Bomb squads keep telling us the same thing: the machine they can carry can't lift much, and the one that can lift needs a trailer. I want a tracked bomb disposal robot that two people can lift out of an ordinary van. Keep it under 42 kg, and packed it has to fit a rack space 950 long, 600 wide and 400 mm high, with any aerials taken off. We expect to build about 120 a year.

It must hold 6 kg with the arm stretched right out in front, and pick things off the floor a metre ahead of its body. Some of what it handles is bulky, up to 150 mm across, and needs a firm grip, say 250 N. Some is small and fiddly, up to 3 kg. The operator mustn't have to drive back to change over between the two, and needs to see what the robot is gripping, where it's going and what's behind it. It has to keep up with someone walking briskly, 1.5 m/s, and climb ordinary stairs, 180 mm rise and 280 mm going, with the 6 kg on board.

It works in rain and gets hosed down afterwards, so IP65. Two hours on a charge. If the radio link drops or somebody presses stop, it has to stop and hold whatever it's carrying where it is. Squads service these themselves with hand tools, so bear that in mind.

**Design reasoning**

**What the stairs and the load ask for**

With 6 kg on board I plan for 45.5 kg, or 446 N. Stairs of 180 by 280 mm slope at 32.7 degrees, so the tracks must push 446 × sin 32.7° = 241 N. Stair nosings lie 333 mm apart. To rest on two of them at every moment, the robot needs 666 mm of ground contact.

**Getting up the first step**

A plain pair of tracks with 666 mm of contact would be about 838 mm long and would fit the rack. But a front axle 86 mm up can't climb a 180 mm riser, and the support would end at that axle. So I use shorter main tracks, 520 mm between axles, with a tracked flipper outside each front wheel, 216 mm from pivot to tip wheel. Raised 45 degrees, the flipper's tip clears 86 + 216 × 0.707 − 53 = 186 mm. Lowered, it stretches the base to 733 mm.

Both flippers sit on one 20 mm cross shaft that runs through the hollow front hubs. Separate drives would need a second 1.3 kg gearmotor, and nothing in the brief needs the flippers at different angles. The motor's 40 N m becomes 89 N m through a 39:17 gear pair, with 3% lost in the teeth. At the 216 mm tips that is 412 N, more than the empty robot's 387 N. A clutch slips at 130 N m, so a fall onto the flippers doesn't reach the gearhead at full force.

**Not falling on its nose**

At full stretch the load hangs 1.31 m from the shoulder. Lowering the flippers moves the tipping edge 213 mm forward. With about 28 kg in hull, wheels and flippers, not counting the ballast, that alone adds 28 × 9.81 × 0.213 = 59 N m. The rear housing is steel for the same reason: about 1.1 kg more than in aluminium, 0.73 m behind the edge, adds 8 N m. With these I estimate 116 N m restoring against 104 overturning, or 1.12 to 1, which is thin with a bomb in the jaws. So a steel plate of 2.5 kg lies on the rear housing's lid. It adds 2.5 × 9.81 × 0.73 = 18 N m, for 134 against 104, or 1.29 to 1. The controller has to lower the flippers first and stop any move that leaves less than 1.25 to 1.

**Folding 1.31 m of arm into a van**

A straight arm that reaches a metre past the body is longer than the rack space. A telescopic one would fit, but needs sliding seals in grit and cables that pay out. I fold the arm in a Z: a turret, then links of 558 and 544 mm, then a hand that lies level on top.

The link tubes are 38 mm aluminium with a 33 mm bore. Even the whole shoulder moment of 133 N m gives only 133,000 / 2,323 = 57 MPa, and the 200 N m at which its brake slips 86, against a yield of about 240. Their flanges are bonded in. A short strut beside the forearm carries two rollers that stand 4 mm proud of the tube, so an arm leaned on a sill rolls.

**Three pitch joints of one design**

Motors in the hull would lighten the arm, but their chains would have to pass every joint beside the cables. Instead, shoulder, elbow and wrist each hold a frameless motor, a strain-wave gear and a crossed roller bearing in a closed drum, with a lip seal at the output and a gasket under the cover against the hose. The shoulder needs 6 × 9.81 × 1.31 = 77 N m for the load and about 56 for the arm, 133 in all, against 138 rated. The elbow needs about 64 against 64. The wrist is rated at 27 N m and needs 12 for the 6 kg, or 16 for 3 kg in the small gripper, plus the hand's own weight.

When power goes, a dog drops between the spokes of a star on the rotor. The star slips at 200, 100 and 66 N m at the three joints, which softens a stop in motion, and the load then stays up. The first two are 1.5 times the need. Stiffer springs, for 240 and 128 N m, would slip only above the reducers' peak ratings of 229 and 120 N m. Hard stops have to be tested all the same. The turret's worm, with a lead angle of 4.6 degrees, is meant to lock itself.

**Two hands instead of a tool change**

A tool rack would mean a drive back or a changer that can jam. The last link carries a large gripper at one end and a small one at the other, and the wrist turns the one that is needed forward. Each has a screw that closes both fingers together. The fingers are parallelograms, so the pads stay parallel. The large jaws open to 2 × (19.5 + 84 sin 65° − 13) = 165 mm. At the motor's peak they press with about 300 N, and the screw then holds without power.

**Driving the tracks**

Each side has a 250 W gearmotor and a 28:15 duplex chain. Less 3% for the chain, 6.3 N m becomes 11.4 at the wheel, or 156 N at the 73 mm pitch radius. Two sides give 311 N against the 241 needed. The flipper's sprocket is keyed to the same hub, so one motor drives both tracks of its side. A cheek with a ball bearing supports the motor shaft beyond the chain wheel, because the chain's peak pull of 776 N would otherwise hang on the gearhead.

**Power, cables and the stop**

Two packs of 21.6 V and 10.5 Ah hold 454 Wh, which allows 227 W on average for two hours. They sit in one pod inside the left track. Cables run inside the arm. At the turret and each pitch joint a flat-ribbon clock spring takes the rotation, so no cable twists. Slip rings serve the endlessly turning grippers.

The stop button sits in the tail's face, within reach from behind; in the open bay it would lie low under the folded arm. The rear camera stands 12 mm off the middle to make room for it, and its lead runs through the bay to a sealed socket in the bulkhead. The button has two contacts: one drops the drive relay, the other cuts the drivers' torque and the arm brakes' supply. Seven cameras look forward, backward and at both grippers.

**Making 120 a year**

Side plates, deck and joint drums are milled aluminium, the drums in 7075. They need bored seats, and the quantity doesn't repay casting tools. Toothed, ribbed wheels would take long to mill, so they are moulded in glass-filled nylon with 1 degree of draft, and their hubs are bored afterwards. Tracks are pressed in rubber round aramid cords. Floor, lids and the joints' covers are laser-cut sheet. The ballast is sawn from 90 by 20 mm steel bar. The battery pod, flipper ribs and small camera boxes are printed in nylon.

**Putting it together, and opening it again**

The floor takes bulkhead, nose and rear housing, then the flipper drive and both sides. Only then is the flipper frame screwed down, so that the shaft in its hubs sets its position. Rear lid and ballast, deck, wheels, tracks and arm follow, each joint built on the bench.

The main tracks go on with the rear axles slid 9 mm in, and a jack screw at the tail tensions them. Both drivers for the hull's motors come out downward on one hatch. The chains have a connecting link, so they come off with the flipper shaft in place. To take out the radio, ballast, rear lid and stop button come off first.

**Against the brief**

- Mass: to be weighed. The estimate is 39.5 kg against 42, which leaves 2.5 for handles and roll brakes.
- Lift by two people: missed, for want of carrying handles. Nose and tail each need a folding one; the folded arm overhangs both, so their place and the room to grip them have to be worked out, and the lift then tested.
- Packed size: met, 864 × 534 × 357 mm against 950 × 600 × 400, with the antennas unscrewed and the idlers fully out.
- 6 kg at full stretch ahead: to be tested. The tipping factor is 1.29 even with the ballast, partly because the turret stands over the front axle. That is only 3% above the controller's limit, so both moments have to be measured, or it may refuse the load. The elbow works right at its rating and the shoulder 4% under its own, before the roll brakes add weight: the arm must get lighter, or the elbow a stronger motor and reducer.
- Floor reach: met, 1.24 m ahead of the nose and 1.03 m ahead of the lowered flippers, against 1 m.
- Jaw opening: met, 165 mm against 150. Grip: about 300 N by calculation, to be tested.
- Small gripper with 3 kg: to be tested. Alone it loads the shoulder less than 6 kg in the large one; both loaded together at full stretch exceed the joints' continuous rating, so the controller has to limit the reach then.
- Changeover: met, the wrist's range of 300 degrees brings either gripper forward, once the large jaws are rolled upright to pass the forearm.
- View: to be tested. There are cameras on both grippers, the front and the tail, but the model doesn't show whether their pictures take in the jaws.
- Speed: 1.8 m/s planned, to be tested.
- Stairs: to be tested. Rated thrust and contact length are enough on paper, but the flipper tracks, with 42 teeth to the wheels' 46 on the same hub, run 9% slower than the main ones and scrub when both bear; that loss has to be measured against the 70 N of spare thrust.
- IP65 and two hours: to be tested.
- Stop and hold: missed at the two gripper rolls, which have no brakes and rely on gearhead friction. Each roll motor needs a spring brake on the arm brakes' supply, but the wrist block lets in a large roll motor only about 5 mm longer. Its way in, and the room for both brakes between the motors in the hand tube, have to be worked out. The rest is to be tested: tracks, flippers and pitch joints have brakes, the turret only its worm, which vibration could turn; when the radio link drops, the computer has to command the stop.
- Service with hand tools: to be tested. The battery pod comes off with a hex key, but its lid is bonded, so its packs can't be changed one by one. A spare pod, to be changed whole, has to come with each robot; it isn't in the parts list yet.

Known weak spots: to the side, the main tracks reach only 0.22 m from the middle, and just the lowered flippers' tips 0.26. At 0.22 m the hull restores about 65 N m, ballast included, while load and arm ask for about 103, so full stretch with 6 kg is for straight ahead only. When the clutch slips, the flipper pinion's key bears 57,000 / 6 / (1.6 × 18) = 330 MPa, about the yield of the pinion's C45, so the pinion has to be of tempered 42CrMo4 and the motor's key checked. The stop button lies between the tracks, 124 mm from the nearer one, and they reach 46 mm further back than the tail's face; guards beside it, or another place for it, have to be worked out before release.

The model that follows has neither the handles nor the roll brakes, and I won't release it without them.

design.py (build123d, millimetres) builds the pieces and their assembly, and ends with product, the parts list, where each made piece names the folder of its shop programs. Its other words: bodies: what moves as one, the first standing still; joins: how the copies of a body hold; joints: a tree, each at 0 in the pose drawn; stops: copies that meet at the end of a range; loops: pins that close a linkage; couples: gears, screws, belts and cables; rolls: how it runs on the floor; cables: drawn only; order: each copy with the way it comes from, and how far; show: about six seconds of the product at work; along: threaded on before the wire is fixed; yearly: how many are made in a year; spec: the ratings, loads, sizes and flows of such a product; drives: what moves each axis; tools: tool points with their payload; tolerances: datums, sizes and fits that matter, by piece. Part 1 of 6:

FILE: design.py
"""Tracked bomb disposal robot with two flippers and a Z-folded, double-ended arm.

x runs across the robot (+x is its left), y rearward from the front axle, z up from the ground.
"""

import math
from contextlib import contextmanager
from types import SimpleNamespace as Sizes

from build123d import *


# ---- Hull
AXLE_Z, WHEELBASE = 86, 520
HALF, SIDE_T = 134, 10  # half width between the side plates, and their thickness
SIDE_X = HALF + SIDE_T
FLOOR_Z, FLOOR_T, FLOOR_FRONT, TAIL_Y = 51, 3, -48, 560
SOLE = FLOOR_Z + FLOOR_T  # all that stands on the floor plate starts here
SIDE_TOP, SIDE_FRONT = 146, -70
RIB_Y, RIB_PITCH = 210, 55  # ribs between the side plate's pockets
NOSE_Y, NOSE_BACK, NOSE_R, NOSE_BEVEL, SILL_Z = -60, -38, 12, 6, 103
DECK_Y, DECK_Z, DECK_T, DECK_WALL = (-44, 178), (104, 139), 4, 6
BOSS_Z = 124  # underside of the turret boss and ribs
BULKHEAD_Y = (204, 214)
REAR_Y, REAR_TOP, LID_T = 472, 85, 2
GASKET_T, GASKET = 0.5, 0.4  # the covers' gaskets, free and squeezed
LID_Z = REAR_TOP + GASKET
FACE_Z, BEZEL_X, BEZEL_T, BEZEL_BEVEL = 120, 35, 9, 1.5  # lamp and camera bezels on the deck's face
FRONT_CAMERA_X, REAR_CAMERA_X, REAR_CAMERA_Z = 17, 12, 69
STOP_X, STOP_LEAD_Z = -24, 72  # the stop button beside the rear camera, and its lead's way into the rear housing
BALLAST = (176, 90, 20)  # steel bar on the rear lid; it leaves room for the key of the idler axles' clamp screws
SLOT_X, SLOT_Y, SLOT_PITCH, SLOTS = (25, 76, 118), 240, 22, 10
SHELF_Y, SHELF_Z, SHELF_X = (66, 454), 38, 206
ROLLER_D, ROLLER_W, ROLLER_PITCH, ROLLERS = 19, 6.5, 25, 16
POD_X, POD_Y, POD_TOP, POD_WALL = (146, 217), (88, 352), 114, 2.5
POD_BEAD = (1.5, 1)  # width and depth of the rebate in the pod's rim, for the sealant under its lid
PLUG_AT, PLUG, SOCKET, PLUG_DEEP, PLUG_FLOAT = (97, 84), (10, 26), (16, 32), 10.5, 1.5  # y and z of the battery plug; its and its socket's sections
CLAMP_Z, CLAMP_T, CLAMP_LEAD_IN = POD_TOP + 0.7, 10, (4, 30)  # the pod slides in under its clamp with 0.7 of play; the lead-in's run and degrees
ANTENNA_X, ANTENNA_Y, ANTENNA_Z, ANTENNA_LEAD_Z = 138, 572.5, REAR_TOP, 74  # 3 clear of the tracks and 2.5 of the folded arm
FOOT_X, FOOT_BACK, FOOT_SHELF, FOOT_CHEEK = (130, 148), 3.5, 4, 2.5  # an antenna's foot, and its walls
TNC_D, TNC_PITCH, TNC_FOOT, TNC_FLAT = 11.1, 0.907, 2, 5  # the antennas' TNC thread, 7/16-28; the socket's nut; its flat, from the axis
HATCH_X, HATCH_Y, HATCH_T, HATCH_LAND, SOFT_GASKET = 116, (160, 214), 3, 10, (1.2, 1)  # under the motor drivers; its gasket, free and squeezed
HATCH_TOP = FLOOR_Z - SOFT_GASKET[1]
WALL_RIBS, WALL_POCKETS, RIB_HOLE = (22.5, 67.5), ((-18, 18), (27, 63), (72, 106), (-63, -27), (-106, -72)), 2.2  # of the two walls of the open bay
EDGE_X, NOTCH_W, NOTCH_OFF = [s * x for s in (-1, 1) for x in (22.5, 67.5, 112.5)], 3.4, 3  # pairs of notches along the hull's upper edges
TAIL_RIBS, TAIL_PITCH, ANTENNA_LEAD_X = (44, 66, 88, 110), 22, 117
HARNESS_AT, SWITCH_AT = (116, 66), (116, 86)  # x and z of the cable to the rear housing and of the power switch

# ---- Running gear
TOOTH_PITCH, TOOTH_H, BELT_T, RIDGE_H = 10, 2.8, 3.4, 1.2
CORD_T, CORD_EDGE = 1.2, 4  # the tracks' layer of cords, on whose middle the pitch lies, and the rubber beside it
TRACK_X, TRACK_W, WHEEL_W, WHEEL_TEETH, CLEATS = 183, 70, 50, 46, 50
WHEEL_R = WHEEL_TEETH * TOOTH_PITCH / math.tau - CORD_T / 2
FLIPPER_X, FLIPPER_W, FLIPPER_L, SPROCKET_TEETH, FLIPPER_CLEATS, TIP_R = 243.5, 31, 216, 42, 26, 42.4
SPROCKET_R = SPROCKET_TEETH * TOOTH_PITCH / math.tau - CORD_T / 2
IDLER_TRAVEL, TIP_TRAVEL = (9, 4), (4.5, 2)  # how far these axles slide in, to fit a track, and out, to tension it
IDLER_FLANGE, IDLER_BOLTS, JACK_UP, JACK_NUT = (64, 6), (17, 11), 22, (10, 14)
TIP_FLANGE, NUT_BAR = (54, 3), (32, 7, 3)
DRAFT, HUB_R, IDLER_SEATS, TIP_SEATS, SPROCKET_SEAT, SEAT_GRIP = 1, 22, (167, 189), (239, 248), 240, 0.05  # of the moulded wheels
FLIPPER_UP = 2.5 * 360 / SPROCKET_TEETH  # degrees above level
PLATE_X, PLATE_T = 261, 6
PLATE_OUTLINE = [(22, 37), (148, 20), (238, 20), (243, 13)]
SHAFT_D, HUB_D, HUB_X, HUB_BUSH_L = 20, 35, (110, 243), 20  # flipper shaft and the hollow hub round it
SPLINE_M, SPLINE_TEETH, SPLINE_L, NECK_D, NECK_L = 0.7, 26, 12, 16, 8  # the shaft's ends: involute spline, and the neck in which its hob runs out
FLANGE_D, FLANGE_X, RING_POCKET = 43, (245, PLATE_X), 46  # flipper flange, and the sprocket's pocket for it and the hub ring
CLUTCH_SEAT, CLUTCH_SHRINK, CLUTCH_D, CLUTCH_COLLAR, CLUTCH_RING_W = 20.4, 0.05, (40, 42), (45, 1.5), 14  # slip clutch in the flipper gear
CHAIN_WHEEL_X, CHAIN_WHEEL_W, CHAIN_X, CHAIN_TEETH = 111, 18, 121, (28, 15)
CHAIN_PITCH, CHAIN_LINKS, CHAIN_ROLLER, CHAIN_ROWS = 6.35, 68, 3.3, (-3.2, 3.2)  # ISO 606 04C-2
MOTOR_Y, MOTOR_X, MOTOR_PLATE_T = 147, 103, 6  # track motors
MOTOR_CHEEK_X, MOTOR_BEARING, SLIP_FIT = 128.5, (19, 5), 0.03  # the cheek beyond the chain wheel, its 6800 bearing, and the play of the motor's journal in it
GEAR_M, GEAR_TEETH, GEAR_X, GEAR_W, FRAME_X, CHEEK_X = 1.5, (39, 17), 90, 18, (78, 88), (108.5, 114)  # flipper drive
GEAR_APART, PINION_DOWN, JOURNAL_D = GEAR_M * sum(GEAR_TEETH) / 2, 5, 20
PINION_Y = math.sqrt(GEAR_APART ** 2 - PINION_DOWN ** 2)
TORQUE_Y, TORQUE_Z, TORQUE_POCKET, TORQUE_PLAY = (62, 72), (72, 90), 5, 0.15  # the flipper frame's torque arm; the depth and play of its pocket in the left side plate

# ---- Turret
TURRET_X, TURRET_Y, TURRET_TOP = -21, -3, 142.2
WORM_M, WORM_TEETH, WORM_D, WORM_Z, WORM_WHEEL_W = 1.6, 40, 20, 108.3, 12
WORM_WHEEL_R, WORM_WEB_Z, WORM_HALF, WORM_SEAT, BRACKET_OFF = 34.4, 106, 10.5, (34, 42), 61
WORM_ROOT, WORM_JOURNALS = WORM_D - 2.5 * WORM_M, (8, 10)
WORM_LEAD_ANGLE = math.degrees(math.asin(WORM_M / WORM_D))
WORM_LEAD = math.pi * WORM_M / math.cos(math.radians(WORM_LEAD_ANGLE))
WORM_OFF = (WORM_D + WORM_TEETH * WORM_LEAD / math.pi) / 2
WORM_END, WORM_WALL, WORM_SHOULDER = -25, -17, -12  # along the worm: its end, and the two faces of its thrust bearing
POST_T, POST_R, POST_CABLE_X = 22, 27, -2
TRAY_D, TRAY_Z, TRAY_FLOOR, TRAY_LEDGE, TRAY_CHANNEL = 47, (97, 101), 1, 4, 8  # holds the turret's clock spring between worm wheel and flipper shaft
PILLAR_AT, PILLAR, TRAY_PITCH, TURRET_LINER_L = 51, (8, 28), 18, 14  # the deck's pillar for the tray: its distance from the turret's axis, and its section
TRAY_SEAT = TRAY_Z[0] + TRAY_FLOOR

# ---- Arm
SHOULDER_Z, LINK_1, LINK_2, LINK_2_UP, LINK_3_DOWN = 188, 558, 544, 6.9, 0.5
LINK_2_X, STRUT_X = 66, 108  # middles of the tubes
TUBE_D, STRUT_D, TUBE_BORE = 38, 36, 33
FLANGE, FLANGE_T, FLANGE_BOLT, PILOT_D, SPIGOT_L, SPIGOT_D = 40, 4, 16, 30, 36, TUBE_BORE - 0.25
HEAD_R, HEAD_TAIL, HEAD_OFF, HEAD_LAND, ROOM_D = 28, 40, 20, 6, 44  # elbow heads, and the room for a joint's board
FORK_AT, FORK_L, STRUT_ROLLER_D = 247, 77, 46
BLOCK_X, BLOCK_Y, BLOCK_Z, BLOCK_COVER_T, BLOCK_FACE, BLOCK_WALL = 35, (-51, 107), 24, 3, -31.6, 3.5
SPONGE, COVER_PANEL, COVER_STOP = (1.5, 1), 2.3, 4.6  # the block's gasket, free and squeezed; its cover's stiffening panel and stops
ROLL_HOUSING_Y = (374, 422)
CAMERA_X, CAMERA_Y, CAMERA_TOP, CAMERA_Z, CAMERA_ROUND = 28, (-11, 92), 63, 45, 3
NOSE_Z, RING_Z, RING_W, WEB_Z, HUB_FLOOR, OUTPUT_WALL = 4, 8, 5, 15.5, 3, 7
STAR_ROOM, END_WINDING, CARRIER_FLOOR, COVER_T, SHIM_T = 2.5, 3, 6.5, 1.5, 0.2
CABLE_TUBE_D, ROTOR_SEAT, BOARD_D, BOARD_HOLE, BOARD_R, BOARD_GAP = 10, 19, 40, 8, 16.5, 4
BUS_HOLES = (7.7, 15.1), (11.55, 12.4)  # in a joint's board, for the bus's plus and minus on each side
CABLE_BORE, CHANNEL_W, GEAR_EFFICIENCY = 8.5, 11, 0.75  # the reducers' efficiency is that at their 400 to 550 rpm
CLOCK_D, CLOCK_HUB, CLOCK_T, LINER = 42, 15, 4.7, (7.3, 7.95)  # a joint's clock spring, and the sleeve that turns its hub
STAR_SEAT, STAR_T, FRICTION_T, BRAKE_OFF, DOG_W, DOG_T = 20.2, 1.5, 0.5, 4.3, 10, 2  # a joint's brake
LEAD_IN = 0.4  # chamfer on milled seats and pilots


def joint_sizes(**given):
    j = Sizes(**given)
    j.spline_top = j.cup + j.spline_w
    j.motor_z = j.spline_top + STAR_ROOM
    j.stator_l = j.stack + 2 * END_WINDING
    j.hub_top = j.motor_z + j.stack + 1.5
    j.top = j.motor_z + j.stator_l + CARRIER_FLOOR
    j.star_r = j.spline_pcd / 2 - j.spline_m / 2 - 1.5
    j.brake_r = j.stator / 2 + BRAKE_OFF
    j.flange = j.rotor + 3
    j.star_top = j.spline_top + FRICTION_T + STAR_T
    j.way = -math.degrees(math.asin(j.off / (j.bore / 2)))  # where the cables leave for the tube
    return j


# torque: the motor's, rated and peak. gear_torque: the reducer's, rated at 2000 rpm, lasting at low speed, and peak. most: the joint's, at its driver's current limit.
# spring: the brake's disc spring: thickness, free and fitted height, newtons. Its star slips at 1.25, 0.63 and 0.55 N m, which is 200, 100 and 66 N m at the joint.
SHOULDER = joint_sizes(name="Shoulder", r=45, bore=85, tail=56, off=25, face_x=-7, tube_z=30, ring=70, size=25, ratio=160, cup=21.8, cup_d=63, spline=85, spline_w=10,
                       spline_pcd=75, spline_m=4, boss=40, boss_bore=20, boss_pcd=30, boss_n=8, boss_m=4, stator=66, stack=18, air=47, rotor=37, screw_l=40,
                       torque=(1.15, 3.6), gear_torque=(87, 140, 229), most=200, gear_grams=(210, 84, 126), motor_grams=(255, 80), spring=(0.9, 1.81, 1.3, 405))
ELBOW = joint_sizes(name="Elbow", r=41, bore=76, tail=52, off=25, face_x=49.5, tube_z=26.5, ring=60, size=20, ratio=160, cup=21.3, cup_d=50.4, spline=70, spline_w=7.5,
                    spline_pcd=62, spline_m=3, boss=32, boss_bore=16, boss_pcd=24, boss_n=8, boss_m=3, stator=54, stack=13, air=38, rotor=29, screw_l=25,
                    torque=(0.55, 1.7), gear_torque=(52, 64, 120), most=100, gear_grams=(130, 56, 74), motor_grams=(135, 41), spring=(0.7, 1.32, 1, 223))
WRIST = joint_sizes(name="Wrist", r=36, bore=66, tail=46, off=21, face_x=36, tube_z=30, ring=50, size=17, ratio=120, cup=20, cup_d=43, spline=60, spline_w=6.5,
                    spline_pcd=54, spline_m=3, boss=27, boss_bore=13, boss_pcd=20, boss_n=6, boss_m=3, stator=46, stack=11, air=33, rotor=25, screw_l=25,
                    torque=(0.3, 0.9), gear_torque=(31, 51, 70), most=45, gear_grams=(75, 30, 42), motor_grams=(82, 26), spring=(0.5, 1.2, 0.8, 210))

# Gearmotors: diameters and lengths of gearhead and motor, shaft, pilot, bolt circle and thread; the shaft's key (width, length) or cross hole (diameter, place), its journal beyond the key or the cross pin's end float
TRACK_MOTOR = Sizes(d=42, gear=40, can=52, long=102, shaft=10, out=24, pilot=25, pcd=35, m=4, deep=8, key=(3, 14), journal=6.5)
FLIPPER_MOTOR = Sizes(d=52, gear=64, can=42, long=124, shaft=12, out=28.5, pilot=32, pcd=45, m=5, deep=9, key=(4, 18))
TURRET_MOTOR = Sizes(d=28, gear=28, can=28, long=78, shaft=6, out=17, pilot=26, pcd=36, m=3, deep=0, cross=(2.5, 14))


# ---- Grippers: y runs from the finger pivots to the tips; the stations of the roll drive count rearward
def gripper_sizes(**given):
    g = Sizes(**given)
    g.shut = math.degrees(math.asin((g.reach - g.pivot) / g.crank))
    g.mid = (g.shut + g.widest) / 2
    g.stroke = g.lever * math.sin(math.radians(g.widest - g.mid))
    g.nut_y = g.lever * math.sin(math.radians(g.open - g.mid))
    g.neck_seat = g.back + g.neck_t - g.neck_m
    g.window = g.stroke + 0.8 * (g.lever_pin + g.corner)
    g.spindle_end = g.motor_at + g.jaw_motor.long + 10
    g.cap_end = g.spindle_end + 18.5
    g.cross_at = g.motor_at - g.jaw_motor.cross[1]
    g.bush_l = g.bar[0] - g.room - 1
    g.ring_at = g.back + g.thrust[1] + g.jaw_motor.shaft / 2 + 0.05
    return g


LARGE = gripper_sizes(name="Large", at=-84.5, pivot=19.5, crank=84, bow=12.5, open=59, widest=65, outer=(21.5, -4), reach=13, bar=(17, 23), bar_w=13, root_r=10, pin=5, outer_pin=4,
                      front=20.5, back=19.5, corner=4.2, palm=21, room=11, boss=14, tongue=6, lever=12, lever_pin=4, nut=24, nut_l=14, wing=6, screw=8, pitch=1, thrust=(21, 4), ring=(27, 3), tip=(72, 15, 5), ear=12, outer_w=9, seal=1.5,
                      neck=45, neck_t=13, neck_r=18.5, neck_m=3, neck_bore=6.5, spindle=30, race=(42, 7), races=(34.5, 50.5), motor_at=41.5, cap=15, cap_m=3, slip_ring=32,
                      jaw_motor=Sizes(d=26, gear=32, can=22, long=68, shaft=6, out=10, pilot=12, pcd=19, m=2.5, deep=5, cross=(2.5, 5.5), end_float=0.4),
                      roll_motor=Sizes(d=36, gear=38, can=22, long=100, shaft=8, out=22, pilot=20, pcd=28, m=3, deep=6, key=(3, 14)))
SMALL = gripper_sizes(name="Small", at=440.5, pivot=13, crank=72, bow=0, open=68, widest=69, outer=(18.5, -7.5), reach=11, bar=(14, 18), bar_w=12, root_r=7, pin=4, outer_pin=3,
                      front=22.5, back=13.5, corner=4.2, palm=14, room=7, boss=10, tongue=5, lever=8, lever_pin=2.5, nut=15.5, nut_l=10, wing=3.8, screw=5, pitch=0.8, thrust=(15, 4), ring=(17.5, 2), tip=(70, 12, 4), ear=12, outer_w=6.5, seal=1,
                      neck=32, neck_t=4.5, neck_r=13, neck_m=2.5, neck_bore=5, spindle=20, race=(27, 4), races=(19, 37.5), motor_at=33.5, cap=10, cap_m=2, slip_ring=26,
                      jaw_motor=Sizes(d=16, gear=20, can=16, long=40, shaft=4, out=11, pilot=7, pcd=11.5, m=2, deep=4, cross=(2, 8.5), end_float=0.4),
                      roll_motor=Sizes(d=26, gear=40, can=22, long=100, shaft=6, out=17, pilot=13, pcd=20, m=2.5, deep=5, key=(2, 11)))

PALM_PAD = 2.5

PITCH = {2: 0.4, 2.5: 0.45, 3: 0.5, 4: 0.7, 5: 0.8, 6: 1}  # ISO metric coarse
CLEAR = {2: 2.4, 2.5: 2.9, 3: 3.4, 4: 4.5, 5: 5.5, 6: 6.6}
HEAD = {2: 3.8, 2.5: 4.5, 3: 5.5, 4: 7, 5: 8.5, 6: 10}
X, Y, Z = Vector(1, 0, 0), Vector(0, 1, 0), Vector(0, 0, 1)
CUT, HANG, STAND = Mode.SUBTRACT, (Align.CENTER, Align.CENTER, Align.MAX), (Align.CENTER, Align.CENTER, Align.MIN)
HERE, FLIP = Location(), Rot(180, 0, 0)


# ---- Places. A hole's or screw's place has its z pointing out of the work.
def polar(r, angle):
    return r * math.cos(math.radians(angle)), r * math.sin(math.radians(angle))


def facing(way, points):
    return [Plane(point, z_dir=way).location for point in points]


def circle_of(r, angles, z):
    return [Pos(*polar(r, angle), z) for angle in angles]


def evenly(count, first=0):
    return [first + k * 360 / count for k in range(count)]


def on(frames, places):
    return [frame * place for frame in frames for place in places]


def under(places, depth):
    return on(places, [Pos(0, 0, -depth)])


def up(place, z):
    return place * Pos(0, 0, z)


def flipped(places):
    return on(places, [FLIP])


def within(frame, places):
    return on([frame.inverse()], places)


def frame(origin, x, z):
    return Plane(origin, x_dir=x, z_dir=z).location


SIDES = (1, -1)
AXLES = [frame((0, 0, AXLE_Z), -Y, X * s) for s in SIDES]  # z outward, x forward
IDLERS = on(AXLES, [Pos(-WHEELBASE, 0, 0)])
MOTORS = on(AXLES, [Pos(-MOTOR_Y, 0, 0)])
FLIPPERS = [axle * Rot(0, 0, -s * FLIPPER_UP) for axle, s in zip(AXLES, SIDES)]
TIPS = on(FLIPPERS, [Pos(FLIPPER_L, 0, 0)])
PINION = AXLES[0] * Pos(-PINION_Y, PINION_DOWN, 0)
TURRET = Pos(TURRET_X, TURRET_Y, 0)
WORM = frame((TURRET_X - WORM_OFF, TURRET_Y, WORM_Z), X, Y)
SHOULDER.frame = frame((SHOULDER.face_x, TURRET_Y, SHOULDER_Z), Y, X)
ELBOW.frame = frame((ELBOW.face_x, TURRET_Y + LINK_1, SHOULDER_Z), -Y, -X)
FOREARM = Pos(0, TURRET_Y + LINK_1, SHOULDER_Z) * Rot(-LINK_2_UP, 0, 0) * frame((0, 0, 0), -Y, -X)  # x along link 2, y up
WRIST.frame = FOREARM * Pos(LINK_2, HEAD_OFF + WRIST.off, -WRIST.face_x) * Rot(0, 180, 0)
HAND = Pos(0, WRIST.frame.position.Y, WRIST.frame.position.Z) * Rot(-LINK_3_DOWN, 0, 0)  # link 3
ELBOW_HEAD, STRUT_HEAD = (FOREARM * Pos(0, 0, -x) for x in (LINK_2_X, STRUT_X))
POST = SHOULDER.frame * Pos(0, 0, -HUB_FLOOR)
SHOULDER.output = POST
ELBOW.output = FOREARM * Pos(0, 0, -ELBOW.face_x - HUB_FLOOR)
WRIST.output = HAND * frame((WRIST.face_x - HUB_FLOOR, 0, 0), Y, X)
LARGE.frame = HAND * Pos(0, LARGE.at, 0) * Rot(0, 0, 180)
SMALL.frame = HAND * Pos(0, SMALL.at, 0)
REARWARD, TO_TUBE = Rot(90, 0, 0), Rot(0, 90, 0)

NOSE_SCREWS = [(-46, 70), (-46, 92)]
BULKHEAD_SCREWS = [(208, 74), (208, 94)]
REAR_SCREWS = [(490, 68), (550, 68)]
DECK_SCREWS = [(-30, 128), (70, 128), (164, 128)]
SILL_SCREWS = [(s * (HALF + SIDE_T / 2), y) for s in SIDES for y in (-30, 35, 60, 535)]
SHELF_SCREWS = [(s * (HALF + SIDE_T / 2), RIB_Y + k * RIB_PITCH) for s in SIDES for k in (-2, 0, 2, 4)]
NOSE_FEET = [(x, -43) for x in (-90, 0, 90)]
BULKHEAD_FEET = [(s * 125, 208) for s in SIDES]
HATCH_REAR, HATCH_FRONT = ([(k * pitch, y) for k in range(-3, 4)] for pitch, y in ((36, HATCH_Y[1] - 5), (32, HATCH_Y[0] + 5)))  # the front row ends short of the motor plates
HATCH_ENDS = [(s * (HATCH_X - 5), sum(HATCH_Y) / 2) for s in SIDES]
REAR_FEET = [(x, y) for x in (-72, 72) for y in (REAR_Y + 6, TAIL_Y - 6)]
FRAME_FEET = [(sum(FRAME_X) / 2, -16), (sum(FRAME_X) / 2, 12), (94, PINION_Y)]
NOSE_DOWEL = (-49, 81)  # y and z of the pins that keep both hub bores in line
POD_SCREWS = [(RIB_Y + k * RIB_PITCH, 106) for k in (1, 2)]
CLAMP_SCREWS = [(y, CLAMP_Z + CLAMP_T / 2) for y in (106, 120)]
LID_SCREWS = facing(Z, [(x, y, LID_Z + LID_T) for x in EDGE_X for y in (REAR_Y + 5.5, TAIL_Y - 5.5)])
BALLAST_SCREWS = facing(Z, [(s * 78, y, LID_Z + LID_T + BALLAST[2]) for s in SIDES for y in (REAR_Y + 7, TAIL_Y - 7)])
STOP_LEAD = facing(-Y, [(0, REAR_Y, STOP_LEAD_Z)])
FRONT_BEZEL_SCREWS = facing(-Y, [(x, -BEZEL_T, z) for x, z in ((-28, 9), (28, 9), (-28, -9), (28, -9))])
REAR_BEZEL_SCREWS = facing(Y, [(REAR_CAMERA_X + x, TAIL_Y + 6, REAR_CAMERA_Z + z) for x in (-18.5, 18.5) for z in (-8.5, 8.5)])
BEZELS = [Pos(s * BEZEL_X, DECK_Y[0], FACE_Z) for s in SIDES]
DECK_GROMMETS = facing(Y, [(x, DECK_Y[0] + DECK_WALL, 113) for x in (-BEZEL_X - 16, FRONT_CAMERA_X + 14)])
FOOT_SCREWS = facing(Y, [(0, TAIL_Y + FOOT_BACK, z) for z in (62, 74)])
POWER_BOARD_GAP, MODULE_EAR = 5.5, 3
POWER_BOARD, COMPUTER, RADIO, ENCODER = Pos(46, 96, SOLE + POWER_BOARD_GAP), Pos(-60, 93, SOLE), Pos(-70, 516, SOLE), Pos(66, 516, SOLE)
POWER_BOARD_SIZE, POWER_BOARD_HOLES = (116, 52), [(x, y) for x in (-54, 54) for y in (-22, 22)]
DRIVERS, SHUNT = [Pos(s * 58, 191, HATCH_TOP) for s in SIDES], Pos(-82, 20, SOLE) * Rot(0, 0, 90)
MODULE_SCREWS = [Pos(x, 0, MODULE_EAR) for x in (-39, 39)]
HOUSING_SCREWS = circle_of(32, evenly(4, 45), SIDE_X + 4)
IDLER_SCREWS = [(WHEELBASE + s * IDLER_BOLTS[0], AXLE_Z + IDLER_BOLTS[1]) for s in SIDES]
JACK_X, JACK_Z = HALF + SIDE_T / 2, AXLE_Z + JACK_UP
JACK_THREAD = frame((0, 0, JACK_X - SIDE_X - IDLER_FLANGE[1] + JACK_NUT[1]), Y, X)  # in its cross dowel
ANTENNA_GROMMETS = facing(Y, [(s * ANTENNA_LEAD_X, TAIL_Y - 3, ANTENNA_LEAD_Z) for s in SIDES])
ANTENNAS = [frame((s * ANTENNA_X, ANTENNA_Y, ANTENNA_Z), -X * s, Z) for s in SIDES]  # x toward the robot's middle
MOTOR_POSTS = [(-17, 26), (-17, -26), (32, 0)]
FLANGE_SCREWS, FLANGE_DOWELS = circle_of(14.5, evenly(4, 45), PLATE_X + PLATE_T), circle_of(16, evenly(4), PLATE_X)
READ_HEAD_T = 8
READ_HEAD_SCREWS = flipped([Pos(19, s * 9.5, FRAME_X[0] - READ_HEAD_T) for s in SIDES])
TIP_PITCH, TIP_ROW = 12, 14
TIP_SCREWS = [Pos(k * TIP_PITCH, s * TIP_ROW, PLATE_X + PLATE_T) for k in (-1, 0, 1) for s in SIDES]
RIB_SCREWS = [Pos(u, v * s, PLATE_X + PLATE_T) for u, v in ((74, 25), (118, 19), (158, 15)) for s in SIDES] + [Pos(76, 0, PLATE_X + PLATE_T)]
RETAINER_T, RETAINER_BAR = 3, 8
RETAINER_SCREWS, RETAINER_BAR_SCREWS = flipped(circle_of(36.5, range(-26, 207, 29), BOSS_Z - RETAINER_T)), flipped(circle_of(36.5, (-55, 235), BOSS_Z - RETAINER_BAR))
POST_SCREWS, POST_DOWELS = [(x, y) for x in (-6, 6) for y in (-13, 13)], [(0, -19), (0, 19)]
TRAY_SCREWS = [(PILLAR_AT, s * TRAY_PITCH / 2) for s in SIDES]
BRACKET_SCREWS, BRACKET_DOWELS = ([(TURRET_X - BRACKET_OFF, TURRET_Y + y) for y in row] for row in ((-18, -8, 18, 28), (1, 37)))
TUBE_SCREWS = [Pos(x, y, 0) for x in (-FLANGE_BOLT, FLANGE_BOLT) for y in (-FLANGE_BOLT, FLANGE_BOLT)]
STRUT_SCREWS, STRUT_BOLT_R = (0, 90, 135, 180, 270), 24.6
BOARD_ANGLES, COVER_ANGLES = (22.5, 202.5), evenly(8, 22.5)
BOARD = Rot(0, 0, BOARD_ANGLES[0]) * Pos(0, 0, -OUTPUT_WALL - BOARD_GAP) * FLIP  # a joint's board, from its output face
COVER_FACE = BLOCK_FACE - SPONGE[1] - BLOCK_COVER_T
BLOCK_ROOM = (LARGE.at + LARGE.races[1] + LARGE.race[1], BLOCK_Y[1] - 5), (BLOCK_WALL - BLOCK_Z, BLOCK_Z - BLOCK_WALL)
BLOCK_SCREWS = facing(-X, [(COVER_FACE, y, z) for y in (-42, 102.5) for z in (-19.5, 19.5)])
MOUNT_Y = LARGE.at + LARGE.cap_end + 1  # front of the large roll motor's plate
MOUNT_SCREWS, MOUNT_WALL = facing(X, [(BLOCK_X - 3, MOUNT_Y + 3, z) for z in (-13, 13)]), BLOCK_X - 3 - WRIST.face_x + HUB_FLOOR + OUTPUT_WALL
SPACER_AT = (LARGE.races[0] + LARGE.race[1] + LARGE.races[1]) / 2
SPACER_SCREW = facing(-X, [(BLOCK_FACE, LARGE.at + SPACER_AT, 0)])
BLOCK_GROMMETS = facing(-Z, [(-20, 74, BLOCK_Z - BLOCK_WALL)]) + facing(Z, [(-13.5, 8, BLOCK_WALL - BLOCK_Z)])
CAMERA_SCREWS = facing(Z, [(s * 28.5, y, BLOCK_Z + 2) for s in SIDES for y in (-20, 30)])
WINDOW_SCREWS = facing(-Y, [(x, CAMERA_Y[0] - 2, CAMERA_Z + z) for x in (-12, 12) for z in (-12, 12)])
BELLY_SCREWS = facing(-Z, [(x, y, -BLOCK_Z - 3) for x, y in ((-23, -18), (21, -18), (-23, 20), (21, 20))])
EYE_SCREWS = facing(Z, [(x, y, 28) for x in (-15, 15) for y in (391, 415)])
EYES = [Location(), Rot(0, 180, 0)]  # the camera boxes above and below the small roll housing
EYE_GROMMETS, EYE_HOLE = facing(Z, [(0, 394, FLANGE / 2)]), 4.5  # for the leads of their cameras


def through_side(points, s, x=SIDE_X):
    return facing(X * s, [(s * x, y, z) for y, z in points])


def from_below(points, z=FLOOR_Z):
    return facing(-Z, [(x, y, z) for x, y in points])


def plug_place(s, x=SIDE_X):
    return frame((s * x, *PLUG_AT), Y * s, X * s)


def both_sides(points, x=SIDE_X):
    return through_side(points, 1, x) + through_side(points, -1, x)


# ---- Features, added to or cut from the part that is being built
def block(x, y, z, mode=Mode.ADD):
    with Locations((sum(x) / 2, sum(y) / 2, sum(z) / 2)):
        Box(abs(x[1] - x[0]), abs(y[1] - y[0]), abs(z[1] - z[0]), mode=mode)


def pad(plane, u, v, amount, r, mode=Mode.ADD):
    """A rectangle with round corners on a plane, extruded along its normal."""
    with BuildSketch(plane) as outline:
        with Locations((sum(u) / 2, sum(v) / 2)):
            RectangleRounded(abs(u[1] - u[0]), abs(v[1] - v[0]), r)
    extrude(outline.sketch, amount=amount, mode=mode)


def prism(plane, points, amount, mode=Mode.ADD, r=0):
    with BuildSketch(plane) as outline:
        with BuildLine():
            Polyline(*points, close=True)
        make_face()
        if r:
            fillet(outline.vertices(), r)
    extrude(outline.sketch, amount=amount, dir=plane.z_dir, mode=mode)


def turned(points, edge=0.3):
    """Revolves a section of (diameter, z) about Z, with a lead-in chamfer on each square outside corner."""
    section = [Vector(d / 2, z) for d, z in points]
    sense = sum(a.cross(b).Z for a, b in zip(section, section[1:] + section[:1]))
    corners = []
    for before, here, after in zip(section[-1:] + section, section, section[1:] + section[:1]):
        a, b = before - here, after - here
        if edge and here.X and abs(a.dot(b)) < 1e-6 and b.cross(a).Z * sense > 0 and min(a.length, b.length) > 3.4 * edge:
            corners += [here + a.normalized() * edge, here + b.normalized() * edge]
        else:
            corners.append(here)
    with BuildSketch(Plane.XZ) as outline:
        with BuildLine():
            Polyline(*corners, close=True)
        make_face()
    revolve(outline.sketch, axis=Axis.Z)


def disc(d, z, mode=Mode.ADD, at=(0, 0)):
    with Locations((*at, min(z))):
        Cylinder(d / 2, abs(z[1] - z[0]), align=STAND, mode=mode)


def drilled(places, d, depth):
    with Locations(*places):
        Cylinder(d / 2, depth, align=HANG, mode=CUT)


def tapped(places, m, depth, blind=True):
    drilled(places, m, depth)
    if blind:
        drilled(places, m - PITCH[m], depth + 2 * PITCH[m])


def countersunk(places, m, depth):
    drilled(places, CLEAR[m], depth)
    with Locations(*places):
        Cone(m / 2, 1.12 * m, 0.62 * m, align=HANG, mode=CUT)


def counterbored(places, m, depth, sunk):
    drilled(places, CLEAR[m], depth)
    drilled(places, HEAD[m] + 0.5, sunk)


def lead_in(places, d):
    """The chamfer at a bore's mouth."""
    with Locations(*places):
        Cone(d / 2 - LEAD_IN, d / 2 + LEAD_IN, 2 * LEAD_IN, align=HANG, mode=CUT)


def spigot(d, foot, end):
    """A round pilot along Z, chamfered at its end."""
    turned([(0, foot), (d, foot), (d, end - math.copysign(LEAD_IN, end - foot)), (d - 2 * LEAD_IN, end), (0, end)], 0)


def keyway(d, width, height, z):
    """DIN 6885 keyway in a bore, toward +X."""
    block((0, d / 2 + height), (-width / 2, width / 2), z, CUT)


def keyseat(d, width, depth, z):
    """DIN 6885 keyseat in a shaft, toward +X; P9, so that it grips the key."""
    with BuildSketch(Plane.YZ.offset(d / 2 - depth)) as seat:
        with Locations((0, sum(z) / 2)):
            SlotOverall(abs(z[1] - z[0]), width - 0.02, rotation=90)
    extrude(seat.sketch, amount=depth + 1, mode=CUT)


def band(r0, r1, apart):
    """The outline drawn tight round two circles, at the origin and along +X."""
    lean = math.degrees(math.acos((r0 - r1) / apart))
    a, b = polar(r0, lean), polar(r1, lean)
    with BuildSketch() as outline:
        with BuildLine():
            ThreePointArc(a, (-r0, 0), (a[0], -a[1]))
            Line((a[0], -a[1]), (apart + b[0], -b[1]))
            ThreePointArc((apart + b[0], -b[1]), (apart + r1, 0), (apart + b[0], b[1]))
            Line((apart + b[0], b[1]), a)
        make_face()
    return outline.sketch


def along_band(r0, r1, apart, count, first):
    """Evenly spaced places round that outline, x outward, counted from its rearmost point."""
    lean = math.acos((r0 - r1) / apart)
    back, straight, nose = r0 * (math.pi - lean), apart * math.sin(lean), r1 * lean
    half, places = back + straight + nose, []
    for k in range(count):
        run = (k + first) * 2 * half / count
        side, run = (1, run) if run <= half else (-1, 2 * half - run)
        if run <= back:
            turn, middle, r, on_by = math.pi - run / r0, 0, r0, 0
        elif run <= back + straight:
            turn, middle, r, on_by = lean, 0, r0, run - back
        else:
            turn, middle, r, on_by = (half - run) / r1, apart, r1, 0
        places.append(Pos(middle, 0) * Rot(0, 0, side * math.degrees(turn)) * Pos(r, -side * on_by))
    return places


def tailed(r, tail, off, land=0):
    """A drum's outline, drawn out to the square seat of a tube."""
    corners = [Vector(tail, off - FLANGE / 2), Vector(tail, off + FLANGE / 2)]
    corners += [corners[1] - X * land] if land else []
    touch = [polar(r, math.degrees(math.atan2(c.Y, c.X) + s * math.acos(r / c.length))) for c, s in ((corners[0], -1), (corners[-1], 1))]
    with BuildSketch() as outline:
        with BuildLine():
            Polyline(touch[0], *corners, touch[1])
            ThreePointArc(touch[1], (-r, 0), touch[0])
        make_face()
    return outline.sketch


def tube_seat(place, depth):
    """Pilot recess, cable hole and four M4 threads for a tube flange."""
    drilled([place], PILOT_D, 2.5)
    lead_in([place], PILOT_D)
    drilled([place], 22, depth)
    tapped(on([place], TUBE_SCREWS), 4, 7)


def output_seat(place, j):
    """What a pitch joint's output is screwed to: pilot, output screws and the board's two posts."""
    drilled([place], j.boss_bore, OUTPUT_WALL + 1)
    tapped(on([place], circle_of(j.boss_pcd / 2, evenly(j.boss_n), 0)), j.boss_m, OUTPUT_WALL + 1, blind=False)
    tapped(on([place], circle_of(BOARD_R, BOARD_ANGLES, 0)), 2.5, OUTPUT_WALL + 1, blind=False)


def motor_screws(motor, z):
    return circle_of(motor.pcd / 2, evenly(4, 45), z)


def involute_teeth(teeth, pitch_r, pressure, thick, root, tip):
    """The first tooth is on +X. Pressure angle (radians) and thickness are those on the pitch circle."""
    base, module = pitch_r * math.cos(pressure), 2 * pitch_r / teeth
    involute = lambda angle: math.tan(angle) - angle
    half = lambda r: math.degrees(thick / 2 / pitch_r + involute(pressure) - involute(math.acos(min(base / r, 1))))
    start = max(base, root + 0.3 * module)
    with BuildSketch() as outline:
        with BuildLine():
            for middle in evenly(teeth):
                flanks = [[polar(r, middle + s * half(r)) for r in (start, (start + tip) / 2, tip)] for s in (-1, 1)]
                foot = half(start) + math.degrees(0.2 * module / root)
                ThreePointArc(*flanks[0])
                Line(flanks[0][2], flanks[1][2])
                ThreePointArc(*flanks[1])
                Polyline(flanks[1][0], polar(root, middle + foot), polar(root, middle + 360 / teeth - foot), polar(start, middle + 360 / teeth - half(start)))
        make_face()
    return outline.sketch


def gear_outline(module, teeth, backlash):
    r = module * teeth / 2
    return involute_teeth(teeth, r, math.radians(20), math.pi * module / 2 - backlash, r - 1.25 * module, r + module)


def spline_bore():
    """The broach's outline for the flipper shaft's spline."""
    r = SPLINE_M * SPLINE_TEETH / 2
    return involute_teeth(SPLINE_TEETH, r, math.radians(20), math.pi * SPLINE_M / 2, r - SPLINE_M, r + 1.2 * SPLINE_M)


def tnc_outline(play):
    """The antenna socket's shank, whose flat turns its lead toward the robot's middle."""
    with BuildSketch() as outline:
        Circle(TNC_D / 2 + play)
        with Locations((TNC_FLAT + play + TNC_D / 2, 0)):
            Rectangle(TNC_D, TNC_D, mode=CUT)
    return outline.sketch


def plug_outline(more=0):
    """The battery plug's section: round at one end, so that it goes in one way only."""
    width, height = (size + 2 * more for size in PLUG)
    with BuildSketch() as outline:
        SlotOverall(height, width, rotation=90)
        with Locations((0, -height / 4)):
            RectangleRounded(width, height / 2, 1.5 + more)
    return outline.sketch


# ---- Hull
def make_side_plate(s):
    outer = Plane.YZ.offset(s * SIDE_X)
    with BuildPart() as plate:
        with BuildSketch(Plane.YZ.offset(s * HALF)) as outline:
            Polygon((SIDE_FRONT, SOLE), (TAIL_Y, SOLE), (TAIL_Y, SIDE_TOP - 12), (380, SIDE_TOP), (SIDE_FRONT, SIDE_TOP), align=None)
            fillet(outline.vertices().sort_by_distance((SIDE_FRONT, SIDE_TOP))[0], 40)
            fillet(outline.vertices().sort_by_distance((SIDE_FRONT, SOLE))[0], 22)
        extrude(amount=s * SIDE_T)
        for k in range(5):
            for z in ((60, 98), (104, 134)):
                pad(outer, (RIB_Y + k * RIB_PITCH + 5, RIB_Y + (k + 1) * RIB_PITCH - 5), z, -s * 6, 4.5, CUT)
        for z in (122, 132):
            pad(outer, (172, 203), (z, z + 7), -s * 3, 3.2, CUT)
        drilled(through_side([(0, AXLE_Z)], s), 54, SIDE_T)  # hub housing, H7
        lead_in(through_side([(0, AXLE_Z)], s), 54)
        pad(outer, *[(at - size / 2, at + size / 2) for at, size in zip(PLUG_AT, SOCKET)], -s * SIDE_T, 4.2, CUT)
        if s > 0:  # holds the flipper frame's torque arm up and down, and leaves it free along and across
            pad(Plane.YZ.offset(HALF), (TORQUE_Y[0] - 5, TORQUE_Y[1] + 5), (TORQUE_Z[0] - TORQUE_PLAY / 2, TORQUE_Z[1] + TORQUE_PLAY / 2), TORQUE_POCKET, 4.2, CUT)
        drilled(flipped(through_side([NOSE_DOWEL], s, HALF)), 4.05, 6)
        drilled(through_side([(y, 118) for y in range(491, 540, 16)], s), 5.5, SIDE_T)
        drilled(through_side([(y, DECK_Z[1] + 3) for y in (-35, 20, 30, 40)], s), 3.2, SIDE_T)
        drilled(through_side([(-52, 111)], s), 8, SIDE_T)
        countersunk(through_side(NOSE_SCREWS + BULKHEAD_SCREWS + REAR_SCREWS + DECK_SCREWS, s), 4, SIDE_T)
        countersunk(flipped(through_side(CLAMP_SCREWS + POD_SCREWS, s, HALF)), 4, SIDE_T)
        side = SIDES.index(s)
        tapped(on([AXLES[side]], HOUSING_SCREWS), 4, SIDE_T + 4, blind=False)
        for spots, width, deep in ((IDLER_SCREWS, CLEAR[5], SIDE_T), ([(WHEELBASE, JACK_Z)], JACK_NUT[0] + 0.1, 8.5)):  # the idler axle's slots
            with BuildSketch(outer) as slots:
                with Locations(*[(y + (IDLER_TRAVEL[1] - IDLER_TRAVEL[0]) / 2, z) for y, z in spots]):
                    SlotCenterToCenter(sum(IDLER_TRAVEL), width)
            extrude(slots.sketch, amount=-s * deep, mode=CUT)
        drilled(facing(Y, [(s * JACK_X, TAIL_Y, JACK_Z)]), CLEAR[4], TAIL_Y - WHEELBASE)
        tapped(on([MOTORS[side]], [Pos(u, v, SIDE_X) for u, v in MOTOR_POSTS]), 4, SIDE_T, blind=False)
        tapped(from_below([p for p in SILL_SCREWS + SHELF_SCREWS if p[0] * s > 0], SOLE), 4, 10)
        tapped(on([Pos(s * (HALF + SIDE_T / 2), -FOOT_BACK, 0)], FOOT_SCREWS), 3, 8)
    return plate.part


def notches(plane, v, amount):
    for x in EDGE_X:
        for s in SIDES:
            pad(plane, (x + s * NOTCH_OFF - NOTCH_W / 2, x + s * NOTCH_OFF + NOTCH_W / 2), v, amount, 1.6, CUT)


def hatch_opening(z, amount):
    pad(Plane.XY.offset(z), (HATCH_LAND - HATCH_X, HATCH_X - HATCH_LAND), (HATCH_Y[0] + HATCH_LAND, HATCH_Y[1] - HATCH_LAND), amount, 3, CUT)


def make_floor():
    with BuildPart() as floor:
        pad(Plane.XY.offset(FLOOR_Z), (-SIDE_X, SIDE_X), (FLOOR_FRONT, TAIL_Y), FLOOR_T, 1)
        with BuildSketch(Plane.XY.offset(FLOOR_Z)):
            for s in SIDES:
                with Locations(*[(s * x, SLOT_Y + k * SLOT_PITCH) for x in SLOT_X for k in range(SLOTS)]):
                    SlotOverall(20, 8, rotation=s * 45)
        extrude(amount=FLOOR_T, mode=CUT)
        drilled(from_below(SILL_SCREWS + SHELF_SCREWS + NOSE_FEET + BULKHEAD_FEET + REAR_FEET + FRAME_FEET), CLEAR[4], FLOOR_T)
        hatch_opening(FLOOR_Z, FLOOR_T)
        drilled(from_below(HATCH_REAR), CLEAR[3], FLOOR_T)
        tapped(from_below(HATCH_FRONT + HATCH_ENDS), 3, FLOOR_T, blind=False)
        tapped(on([COMPUTER, RADIO, ENCODER, SHUNT], MODULE_SCREWS) + on([POWER_BOARD], [Pos(*p) for p in POWER_BOARD_HOLES]), 3, 10, blind=False)
    return floor.part


def make_hatch():
    with BuildPart() as hatch:  # both motor drivers stand on it, and come out downward with it
        pad(Plane.XY.offset(HATCH_TOP), (-HATCH_X, HATCH_X), HATCH_Y, -HATCH_T, 5)
        countersunk(from_below(HATCH_REAR + HATCH_FRONT + HATCH_ENDS, HATCH_TOP - HATCH_T), 3, HATCH_T)
        tapped(on(DRIVERS, under(MODULE_SCREWS, MODULE_EAR)), 3, HATCH_T, blind=False)
    return hatch.part

def make_hatch_gasket():
    with BuildPart() as gasket:
        pad(Plane.XY.offset(HATCH_TOP), (-HATCH_X, HATCH_X), HATCH_Y, SOFT_GASKET[0], 5)
        hatch_opening(HATCH_TOP, SOFT_GASKET[0])
        drilled(from_below(HATCH_REAR + HATCH_FRONT + HATCH_ENDS, HATCH_TOP), CLEAR[3], SOFT_GASKET[0])
    return gasket.part


def make_nose():
    with BuildPart() as nose:
        with BuildSketch(Plane.YZ):
            with BuildLine():
                Polyline((NOSE_Y + NOSE_R, FLOOR_Z), (NOSE_Y + NOSE_R, SOLE), (NOSE_BACK, SOLE), (NOSE_BACK, SILL_Z), (NOSE_Y + NOSE_BEVEL, SILL_Z), (NOSE_Y, SILL_Z - NOSE_BEVEL), (NOSE_Y, FLOOR_Z + NOSE_R))
                RadiusArc((NOSE_Y, FLOOR_Z + NOSE_R), (NOSE_Y + NOSE_R, FLOOR_Z), -NOSE_R)
            make_face()
        extrude(amount=HALF, both=True)
        pad(Plane.XZ.offset(-NOSE_BACK), (16 - HALF, HALF - 16), (69, SILL_Z - 8), 17, 5.5, CUT)
        notches(Plane.XY.offset(SILL_Z), (NOSE_Y - 5, NOSE_Y + 7), -5)
        tapped(both_sides(NOSE_SCREWS, HALF), 4, 11)
        drilled(both_sides([NOSE_DOWEL], HALF), 4, 8)  # reamed
        tapped(from_below(NOSE_FEET, SOLE), 4, 10)
    return nose.part


def make_bulkhead():
    front, back = BULKHEAD_Y
    with BuildPart() as wall:
        block((-HALF, HALF), BULKHEAD_Y, (SOLE, SILL_Z))
        block((-HALF, HALF), (DECK_Y[1] - DECK_WALL, back), (SILL_Z - 4, SILL_Z))
        for x in WALL_POCKETS:
            pad(Plane.XZ.offset(-back), x, (60, 97), 2, 3.2, CUT)
        notches(Plane.XZ.offset(-back), (SILL_Z - 3, SILL_Z + 3), 2)
        with Locations(*facing(Y, [(0, back, 78)])):
            Cylinder(10.5, 2, align=HANG)
        drilled(facing(Y, [(s * x, back, z) for s in SIDES for x in WALL_RIBS for z in (68, 79, 90)]), RIB_HOLE, 2.5)
        drilled(facing(Y, [(0, back, 78)]), 16.2, back - front)  # socket of the stop button's lead
        for (x, z), d in ((HARNESS_AT, 10), (SWITCH_AT, 12.2)):
            drilled(facing(Y, [(x, back, z)]), d, back - front)
        tapped(from_below(HATCH_REAR, SOLE), 3, 6.5)
        tapped(both_sides(BULKHEAD_SCREWS, HALF), 4, 11)
        tapped(from_below(BULKHEAD_FEET, SOLE), 4, 10)
    return wall.part


def pillar(z, more=0):
    """The section of the tray's pillar, from the turret's axis."""
    with BuildSketch(Plane.XY.offset(z)) as outline:
        with Locations((PILLAR_AT, 0)):
            RectangleRounded(PILLAR[0] + more, PILLAR[1], 2)
    return outline.sketch


def make_deck():
    (front, back), (low, top) = DECK_Y, DECK_Z
    with BuildPart() as deck:
        pad(Plane.XY.offset(low), (-HALF, HALF), DECK_Y, top - low, 1)
        block((-HALF, HALF), (front + DECK_WALL, back - DECK_WALL), (low, BOSS_Z - 2), CUT)
        with BuildSketch(Plane.XY.offset(BOSS_Z - 2)) as room:  # between the bosses for the side screws
            with Locations((0, (front + back) / 2)):
                Rectangle(2 * HALF - 6, back - front - 2 * DECK_WALL)
            with Locations(*[(s * HALF, y) for s in SIDES for y, _ in DECK_SCREWS]):
                Rectangle(30, 16, mode=CUT)
            fillet(room.vertices(), 5.5)
        extrude(amount=2, mode=CUT)
        with BuildSketch(Plane.XY.offset(BOSS_Z)) as bays:  # between the turret's boss and its ribs
            add(room.sketch_local)
            with Locations((TURRET_X, TURRET_Y)):
                Circle(41, mode=CUT)
                Rectangle(8, 400, mode=CUT)
            with Locations((0, TURRET_Y + 30)):
                Rectangle(2 * HALF, 10, mode=CUT)
            with Locations((TURRET_X - 35, TURRET_Y + 3)):
                Rectangle(70, 80, mode=CUT)
            with Locations((TURRET_X, TURRET_Y - PILLAR[1] / 2 - 2)):  # the pillar's root, run into the cross rib
                Rectangle(PILLAR_AT + PILLAR[0] / 2 + 2, 46, align=Align.MIN, mode=CUT)
            add(offset(offset(bays.sketch_local, -5.2, mode=Mode.PRIVATE), 5.2, mode=Mode.PRIVATE), mode=Mode.REPLACE)
        extrude(amount=top - DECK_T - BOSS_Z, mode=CUT)
        extrude(TURRET * pillar(low), amount=BOSS_Z - low)  # carries the clock spring's tray
        disc(65, (BOSS_Z, BOSS_Z + 10), CUT, (TURRET_X, TURRET_Y))  # crossed roller ring, H7
        disc(58, (BOSS_Z, top), CUT, (TURRET_X, TURRET_Y))  # shaft seal, H8
        lead_in(from_below([(TURRET_X, TURRET_Y)], BOSS_Z), 65)
        lead_in([up(TURRET, top)], 58)
        drilled(from_below(BRACKET_DOWELS, BOSS_Z), 4, 8)  # reamed
        for s in SIDES:
            for x in ((71, 96), (101, 130)):
                pad(Plane.XZ.offset(-front), (s * x[0], s * x[1]), (low + 4, top - 4), -3, 2.2, CUT)
            for x in ((12, 52), (57, 92), (97, 130)):
                pad(Plane.XZ.offset(-back), (s * x[0], s * x[1]), (low + 4, top - 4), 3, 2.2, CUT)
        pad(Plane.XZ.offset(-back), (17, 39), (113, 123), 3, 4.5)  # boss for a second socket
        drilled(facing(Z, [(48, y, top) for y in (146, 171)]), RIB_HOLE, 2)
        drilled(facing(Y, [(s * x, back, z) for s in SIDES for x in (54.5, 94.5) for z in (112, 131)]), RIB_HOLE, 3)
        drilled(DECK_GROMMETS, 6, DECK_WALL)
        drilled(facing(Y, [(0, back, 115)]), 12, DECK_WALL)  # tether socket
        drilled(facing(Z, [(-34, 156, top)]), 4.5, DECK_T)
        tapped(on(BEZELS, under(FRONT_BEZEL_SCREWS, BEZEL_T)), 2.5, 4.2)
        tapped(both_sides(DECK_SCREWS, HALF), 4, 11)
        tapped(on([TURRET], under(RETAINER_SCREWS, RETAINER_T) + under(RETAINER_BAR_SCREWS, RETAINER_BAR)), 3, 9)
        tapped(from_below(BRACKET_SCREWS, BOSS_Z), 5, 11)
        tapped(on([TURRET], from_below(TRAY_SCREWS, low)), 3, 8)
    return deck.part


def make_sill_gasket():
    with BuildPart() as gasket:
        block((-HALF, HALF), (0, DECK_WALL), (0, SOFT_GASKET[0]))
    return gasket.part


def make_bezel(camera):
    with BuildPart() as bezel:
        pad(Plane.XZ, (-33, 33), (-13, 13), BEZEL_T, 3)
        for s in SIDES:
            prism(Plane.YZ.offset(-34), [(-BEZEL_T, s * (13 - BEZEL_BEVEL)), (-BEZEL_T, s * 13), (BEZEL_BEVEL - BEZEL_T, s * 13)], 68, CUT)
            for t in SIDES:
                pad(Plane.XZ.offset(BEZEL_T), (t * 25.4, t * 40), (s * 6.4, s * 20), -2.5, 2.2, CUT)
        if camera:
            lens = FRONT_CAMERA_X - BEZEL_X
            with Locations(*facing(-Y, [(lens, -BEZEL_T, 0)])):
                Cylinder(9.5, 2, align=STAND)
            drilled(facing(-Y, [(lens, -BEZEL_T - 2, 0)]), 10.1, 8)
        else:
            pad(Plane.XZ.offset(BEZEL_T), (-12.1, 12.1), (-8.1, 8.1), -4, 4, CUT)
        pad(Plane.XZ, (-24.5 if camera else -22, 22), (-10.5, 10.5), BEZEL_T - 2.5, 3.2, CUT)
        drilled(FRONT_BEZEL_SCREWS, CLEAR[2.5], BEZEL_T)
    return bezel.part


def make_rear_housing():
    with BuildPart() as housing:
        block((-HALF, HALF), (REAR_Y, TAIL_Y), (SOLE, REAR_TOP))
        pad(Plane.XY.offset(SOLE), (14 - HALF, HALF - 14), (REAR_Y + 11, TAIL_Y - 11), REAR_TOP - SOLE, 6.5, CUT)
        for s in SIDES:
            for x in [(rib + 3 - TAIL_PITCH, rib - 3) for rib in TAIL_RIBS[1:]] + [(ANTENNA_LEAD_X - 4, ANTENNA_LEAD_X + 4)]:
                pad(Plane.XZ.offset(-TAIL_Y), (s * x[0], s * x[1]), (SOLE + 4, REAR_TOP - 5), 3, 2.2, CUT)
        for x in WALL_POCKETS:
            pad(Plane.XZ.offset(-REAR_Y), x, (SOLE + 4, REAR_TOP - 5), -3, 2.2, CUT)
        with Locations(*STOP_LEAD):
            Cylinder(5, 3, align=HANG)
        drilled(STOP_LEAD, 6, 12)
        drilled(facing(-Y, [(s * x, REAR_Y, z) for s in SIDES for x in WALL_RIBS for z in (62, 75)]), RIB_HOLE, 3)
        drilled(facing(-Y, [(HARNESS_AT[0] - 2, REAR_Y, HARNESS_AT[1])]), 10, 18)
        drilled(facing(Y, [(REAR_CAMERA_X, TAIL_Y, REAR_CAMERA_Z)]), 21, 11)
        drilled(facing(Y, [(STOP_X, TAIL_Y, REAR_CAMERA_Z)]), 16.2, 11)  # stop button
        drilled(ANTENNA_GROMMETS, 4, 14)
        drilled(facing(Y, [(s * x, TAIL_Y, z) for s in SIDES for x in TAIL_RIBS + (124,) for z in (62, 75)]), RIB_HOLE, 3)
        tapped(under(REAR_BEZEL_SCREWS, 6), 2.5, 6)
        tapped(both_sides(REAR_SCREWS, HALF), 4, 11.2)
        tapped(from_below(REAR_FEET, SOLE), 4, 10)
        tapped(under(LID_SCREWS, LID_T + GASKET), 2, 5)
        tapped(under(BALLAST_SCREWS, BALLAST[2] + LID_T + GASKET), 4, 10)
    return housing.part


def make_rear_lid():
    with BuildPart() as lid:
        pad(Plane.XY.offset(LID_Z), (0.3 - HALF, HALF - 0.3), (REAR_Y, TAIL_Y), LID_T, 1)
        for y in (REAR_Y, TAIL_Y):
            notches(Plane.XY.offset(LID_Z), (y - 2.5, y + 2.5), LID_T)
        countersunk(LID_SCREWS, 2, LID_T)
        drilled(under(BALLAST_SCREWS, BALLAST[2]), CLEAR[4], LID_T)
    return lid.part


def make_tail_ballast():
    width, depth, thick = BALLAST
    with BuildPart() as ballast:
        pad(Plane.XY.offset(LID_Z + LID_T), (-width / 2, width / 2), (TAIL_Y - depth, TAIL_Y), thick, 1)
        drilled(BALLAST_SCREWS, CLEAR[4], thick)
    return ballast.part


def make_rear_gasket():
    with BuildPart() as gasket:
        pad(Plane.XY.offset(REAR_TOP), (0.3 - HALF, HALF - 0.3), (REAR_Y, TAIL_Y), GASKET_T, 1)
        pad(Plane.XY.offset(REAR_TOP), (14 - HALF, HALF - 14), (REAR_Y + 11, TAIL_Y - 11), GASKET_T, 6.5, CUT)
        drilled(LID_SCREWS, CLEAR[2], 2 * LID_T)
        drilled(under(BALLAST_SCREWS, BALLAST[2]), CLEAR[4], 2 * LID_T)
    return gasket.part


def make_rear_bezel():
    with BuildPart() as bezel:
        pad(Plane.XZ.offset(-TAIL_Y), (REAR_CAMERA_X - 22, REAR_CAMERA_X + 22), (REAR_CAMERA_Z - 12, REAR_CAMERA_Z + 12), -6, 2)
        drilled(facing(Y, [(REAR_CAMERA_X, TAIL_Y + 6, REAR_CAMERA_Z)]), 10.1, 6)
        pad(Plane.XZ.offset(-TAIL_Y), (REAR_CAMERA_X - 9, REAR_CAMERA_X + 9), (REAR_CAMERA_Z - 9, REAR_CAMERA_Z + 9), -1.5, 2.2, CUT)
        for s in SIDES:
            for t in SIDES:
                pad(Plane.XZ.offset(-TAIL_Y - 6), (REAR_CAMERA_X + t * 15.8, REAR_CAMERA_X + t * 30), (REAR_CAMERA_Z + s * 5.8, REAR_CAMERA_Z + s * 20), 2.5, 2.2, CUT)
        drilled(REAR_BEZEL_SCREWS, CLEAR[2.5], 6)
    return bezel.part


ROLLER_Z = AXLE_Z - WHEEL_R + TOOTH_H + ROLLER_D / 2
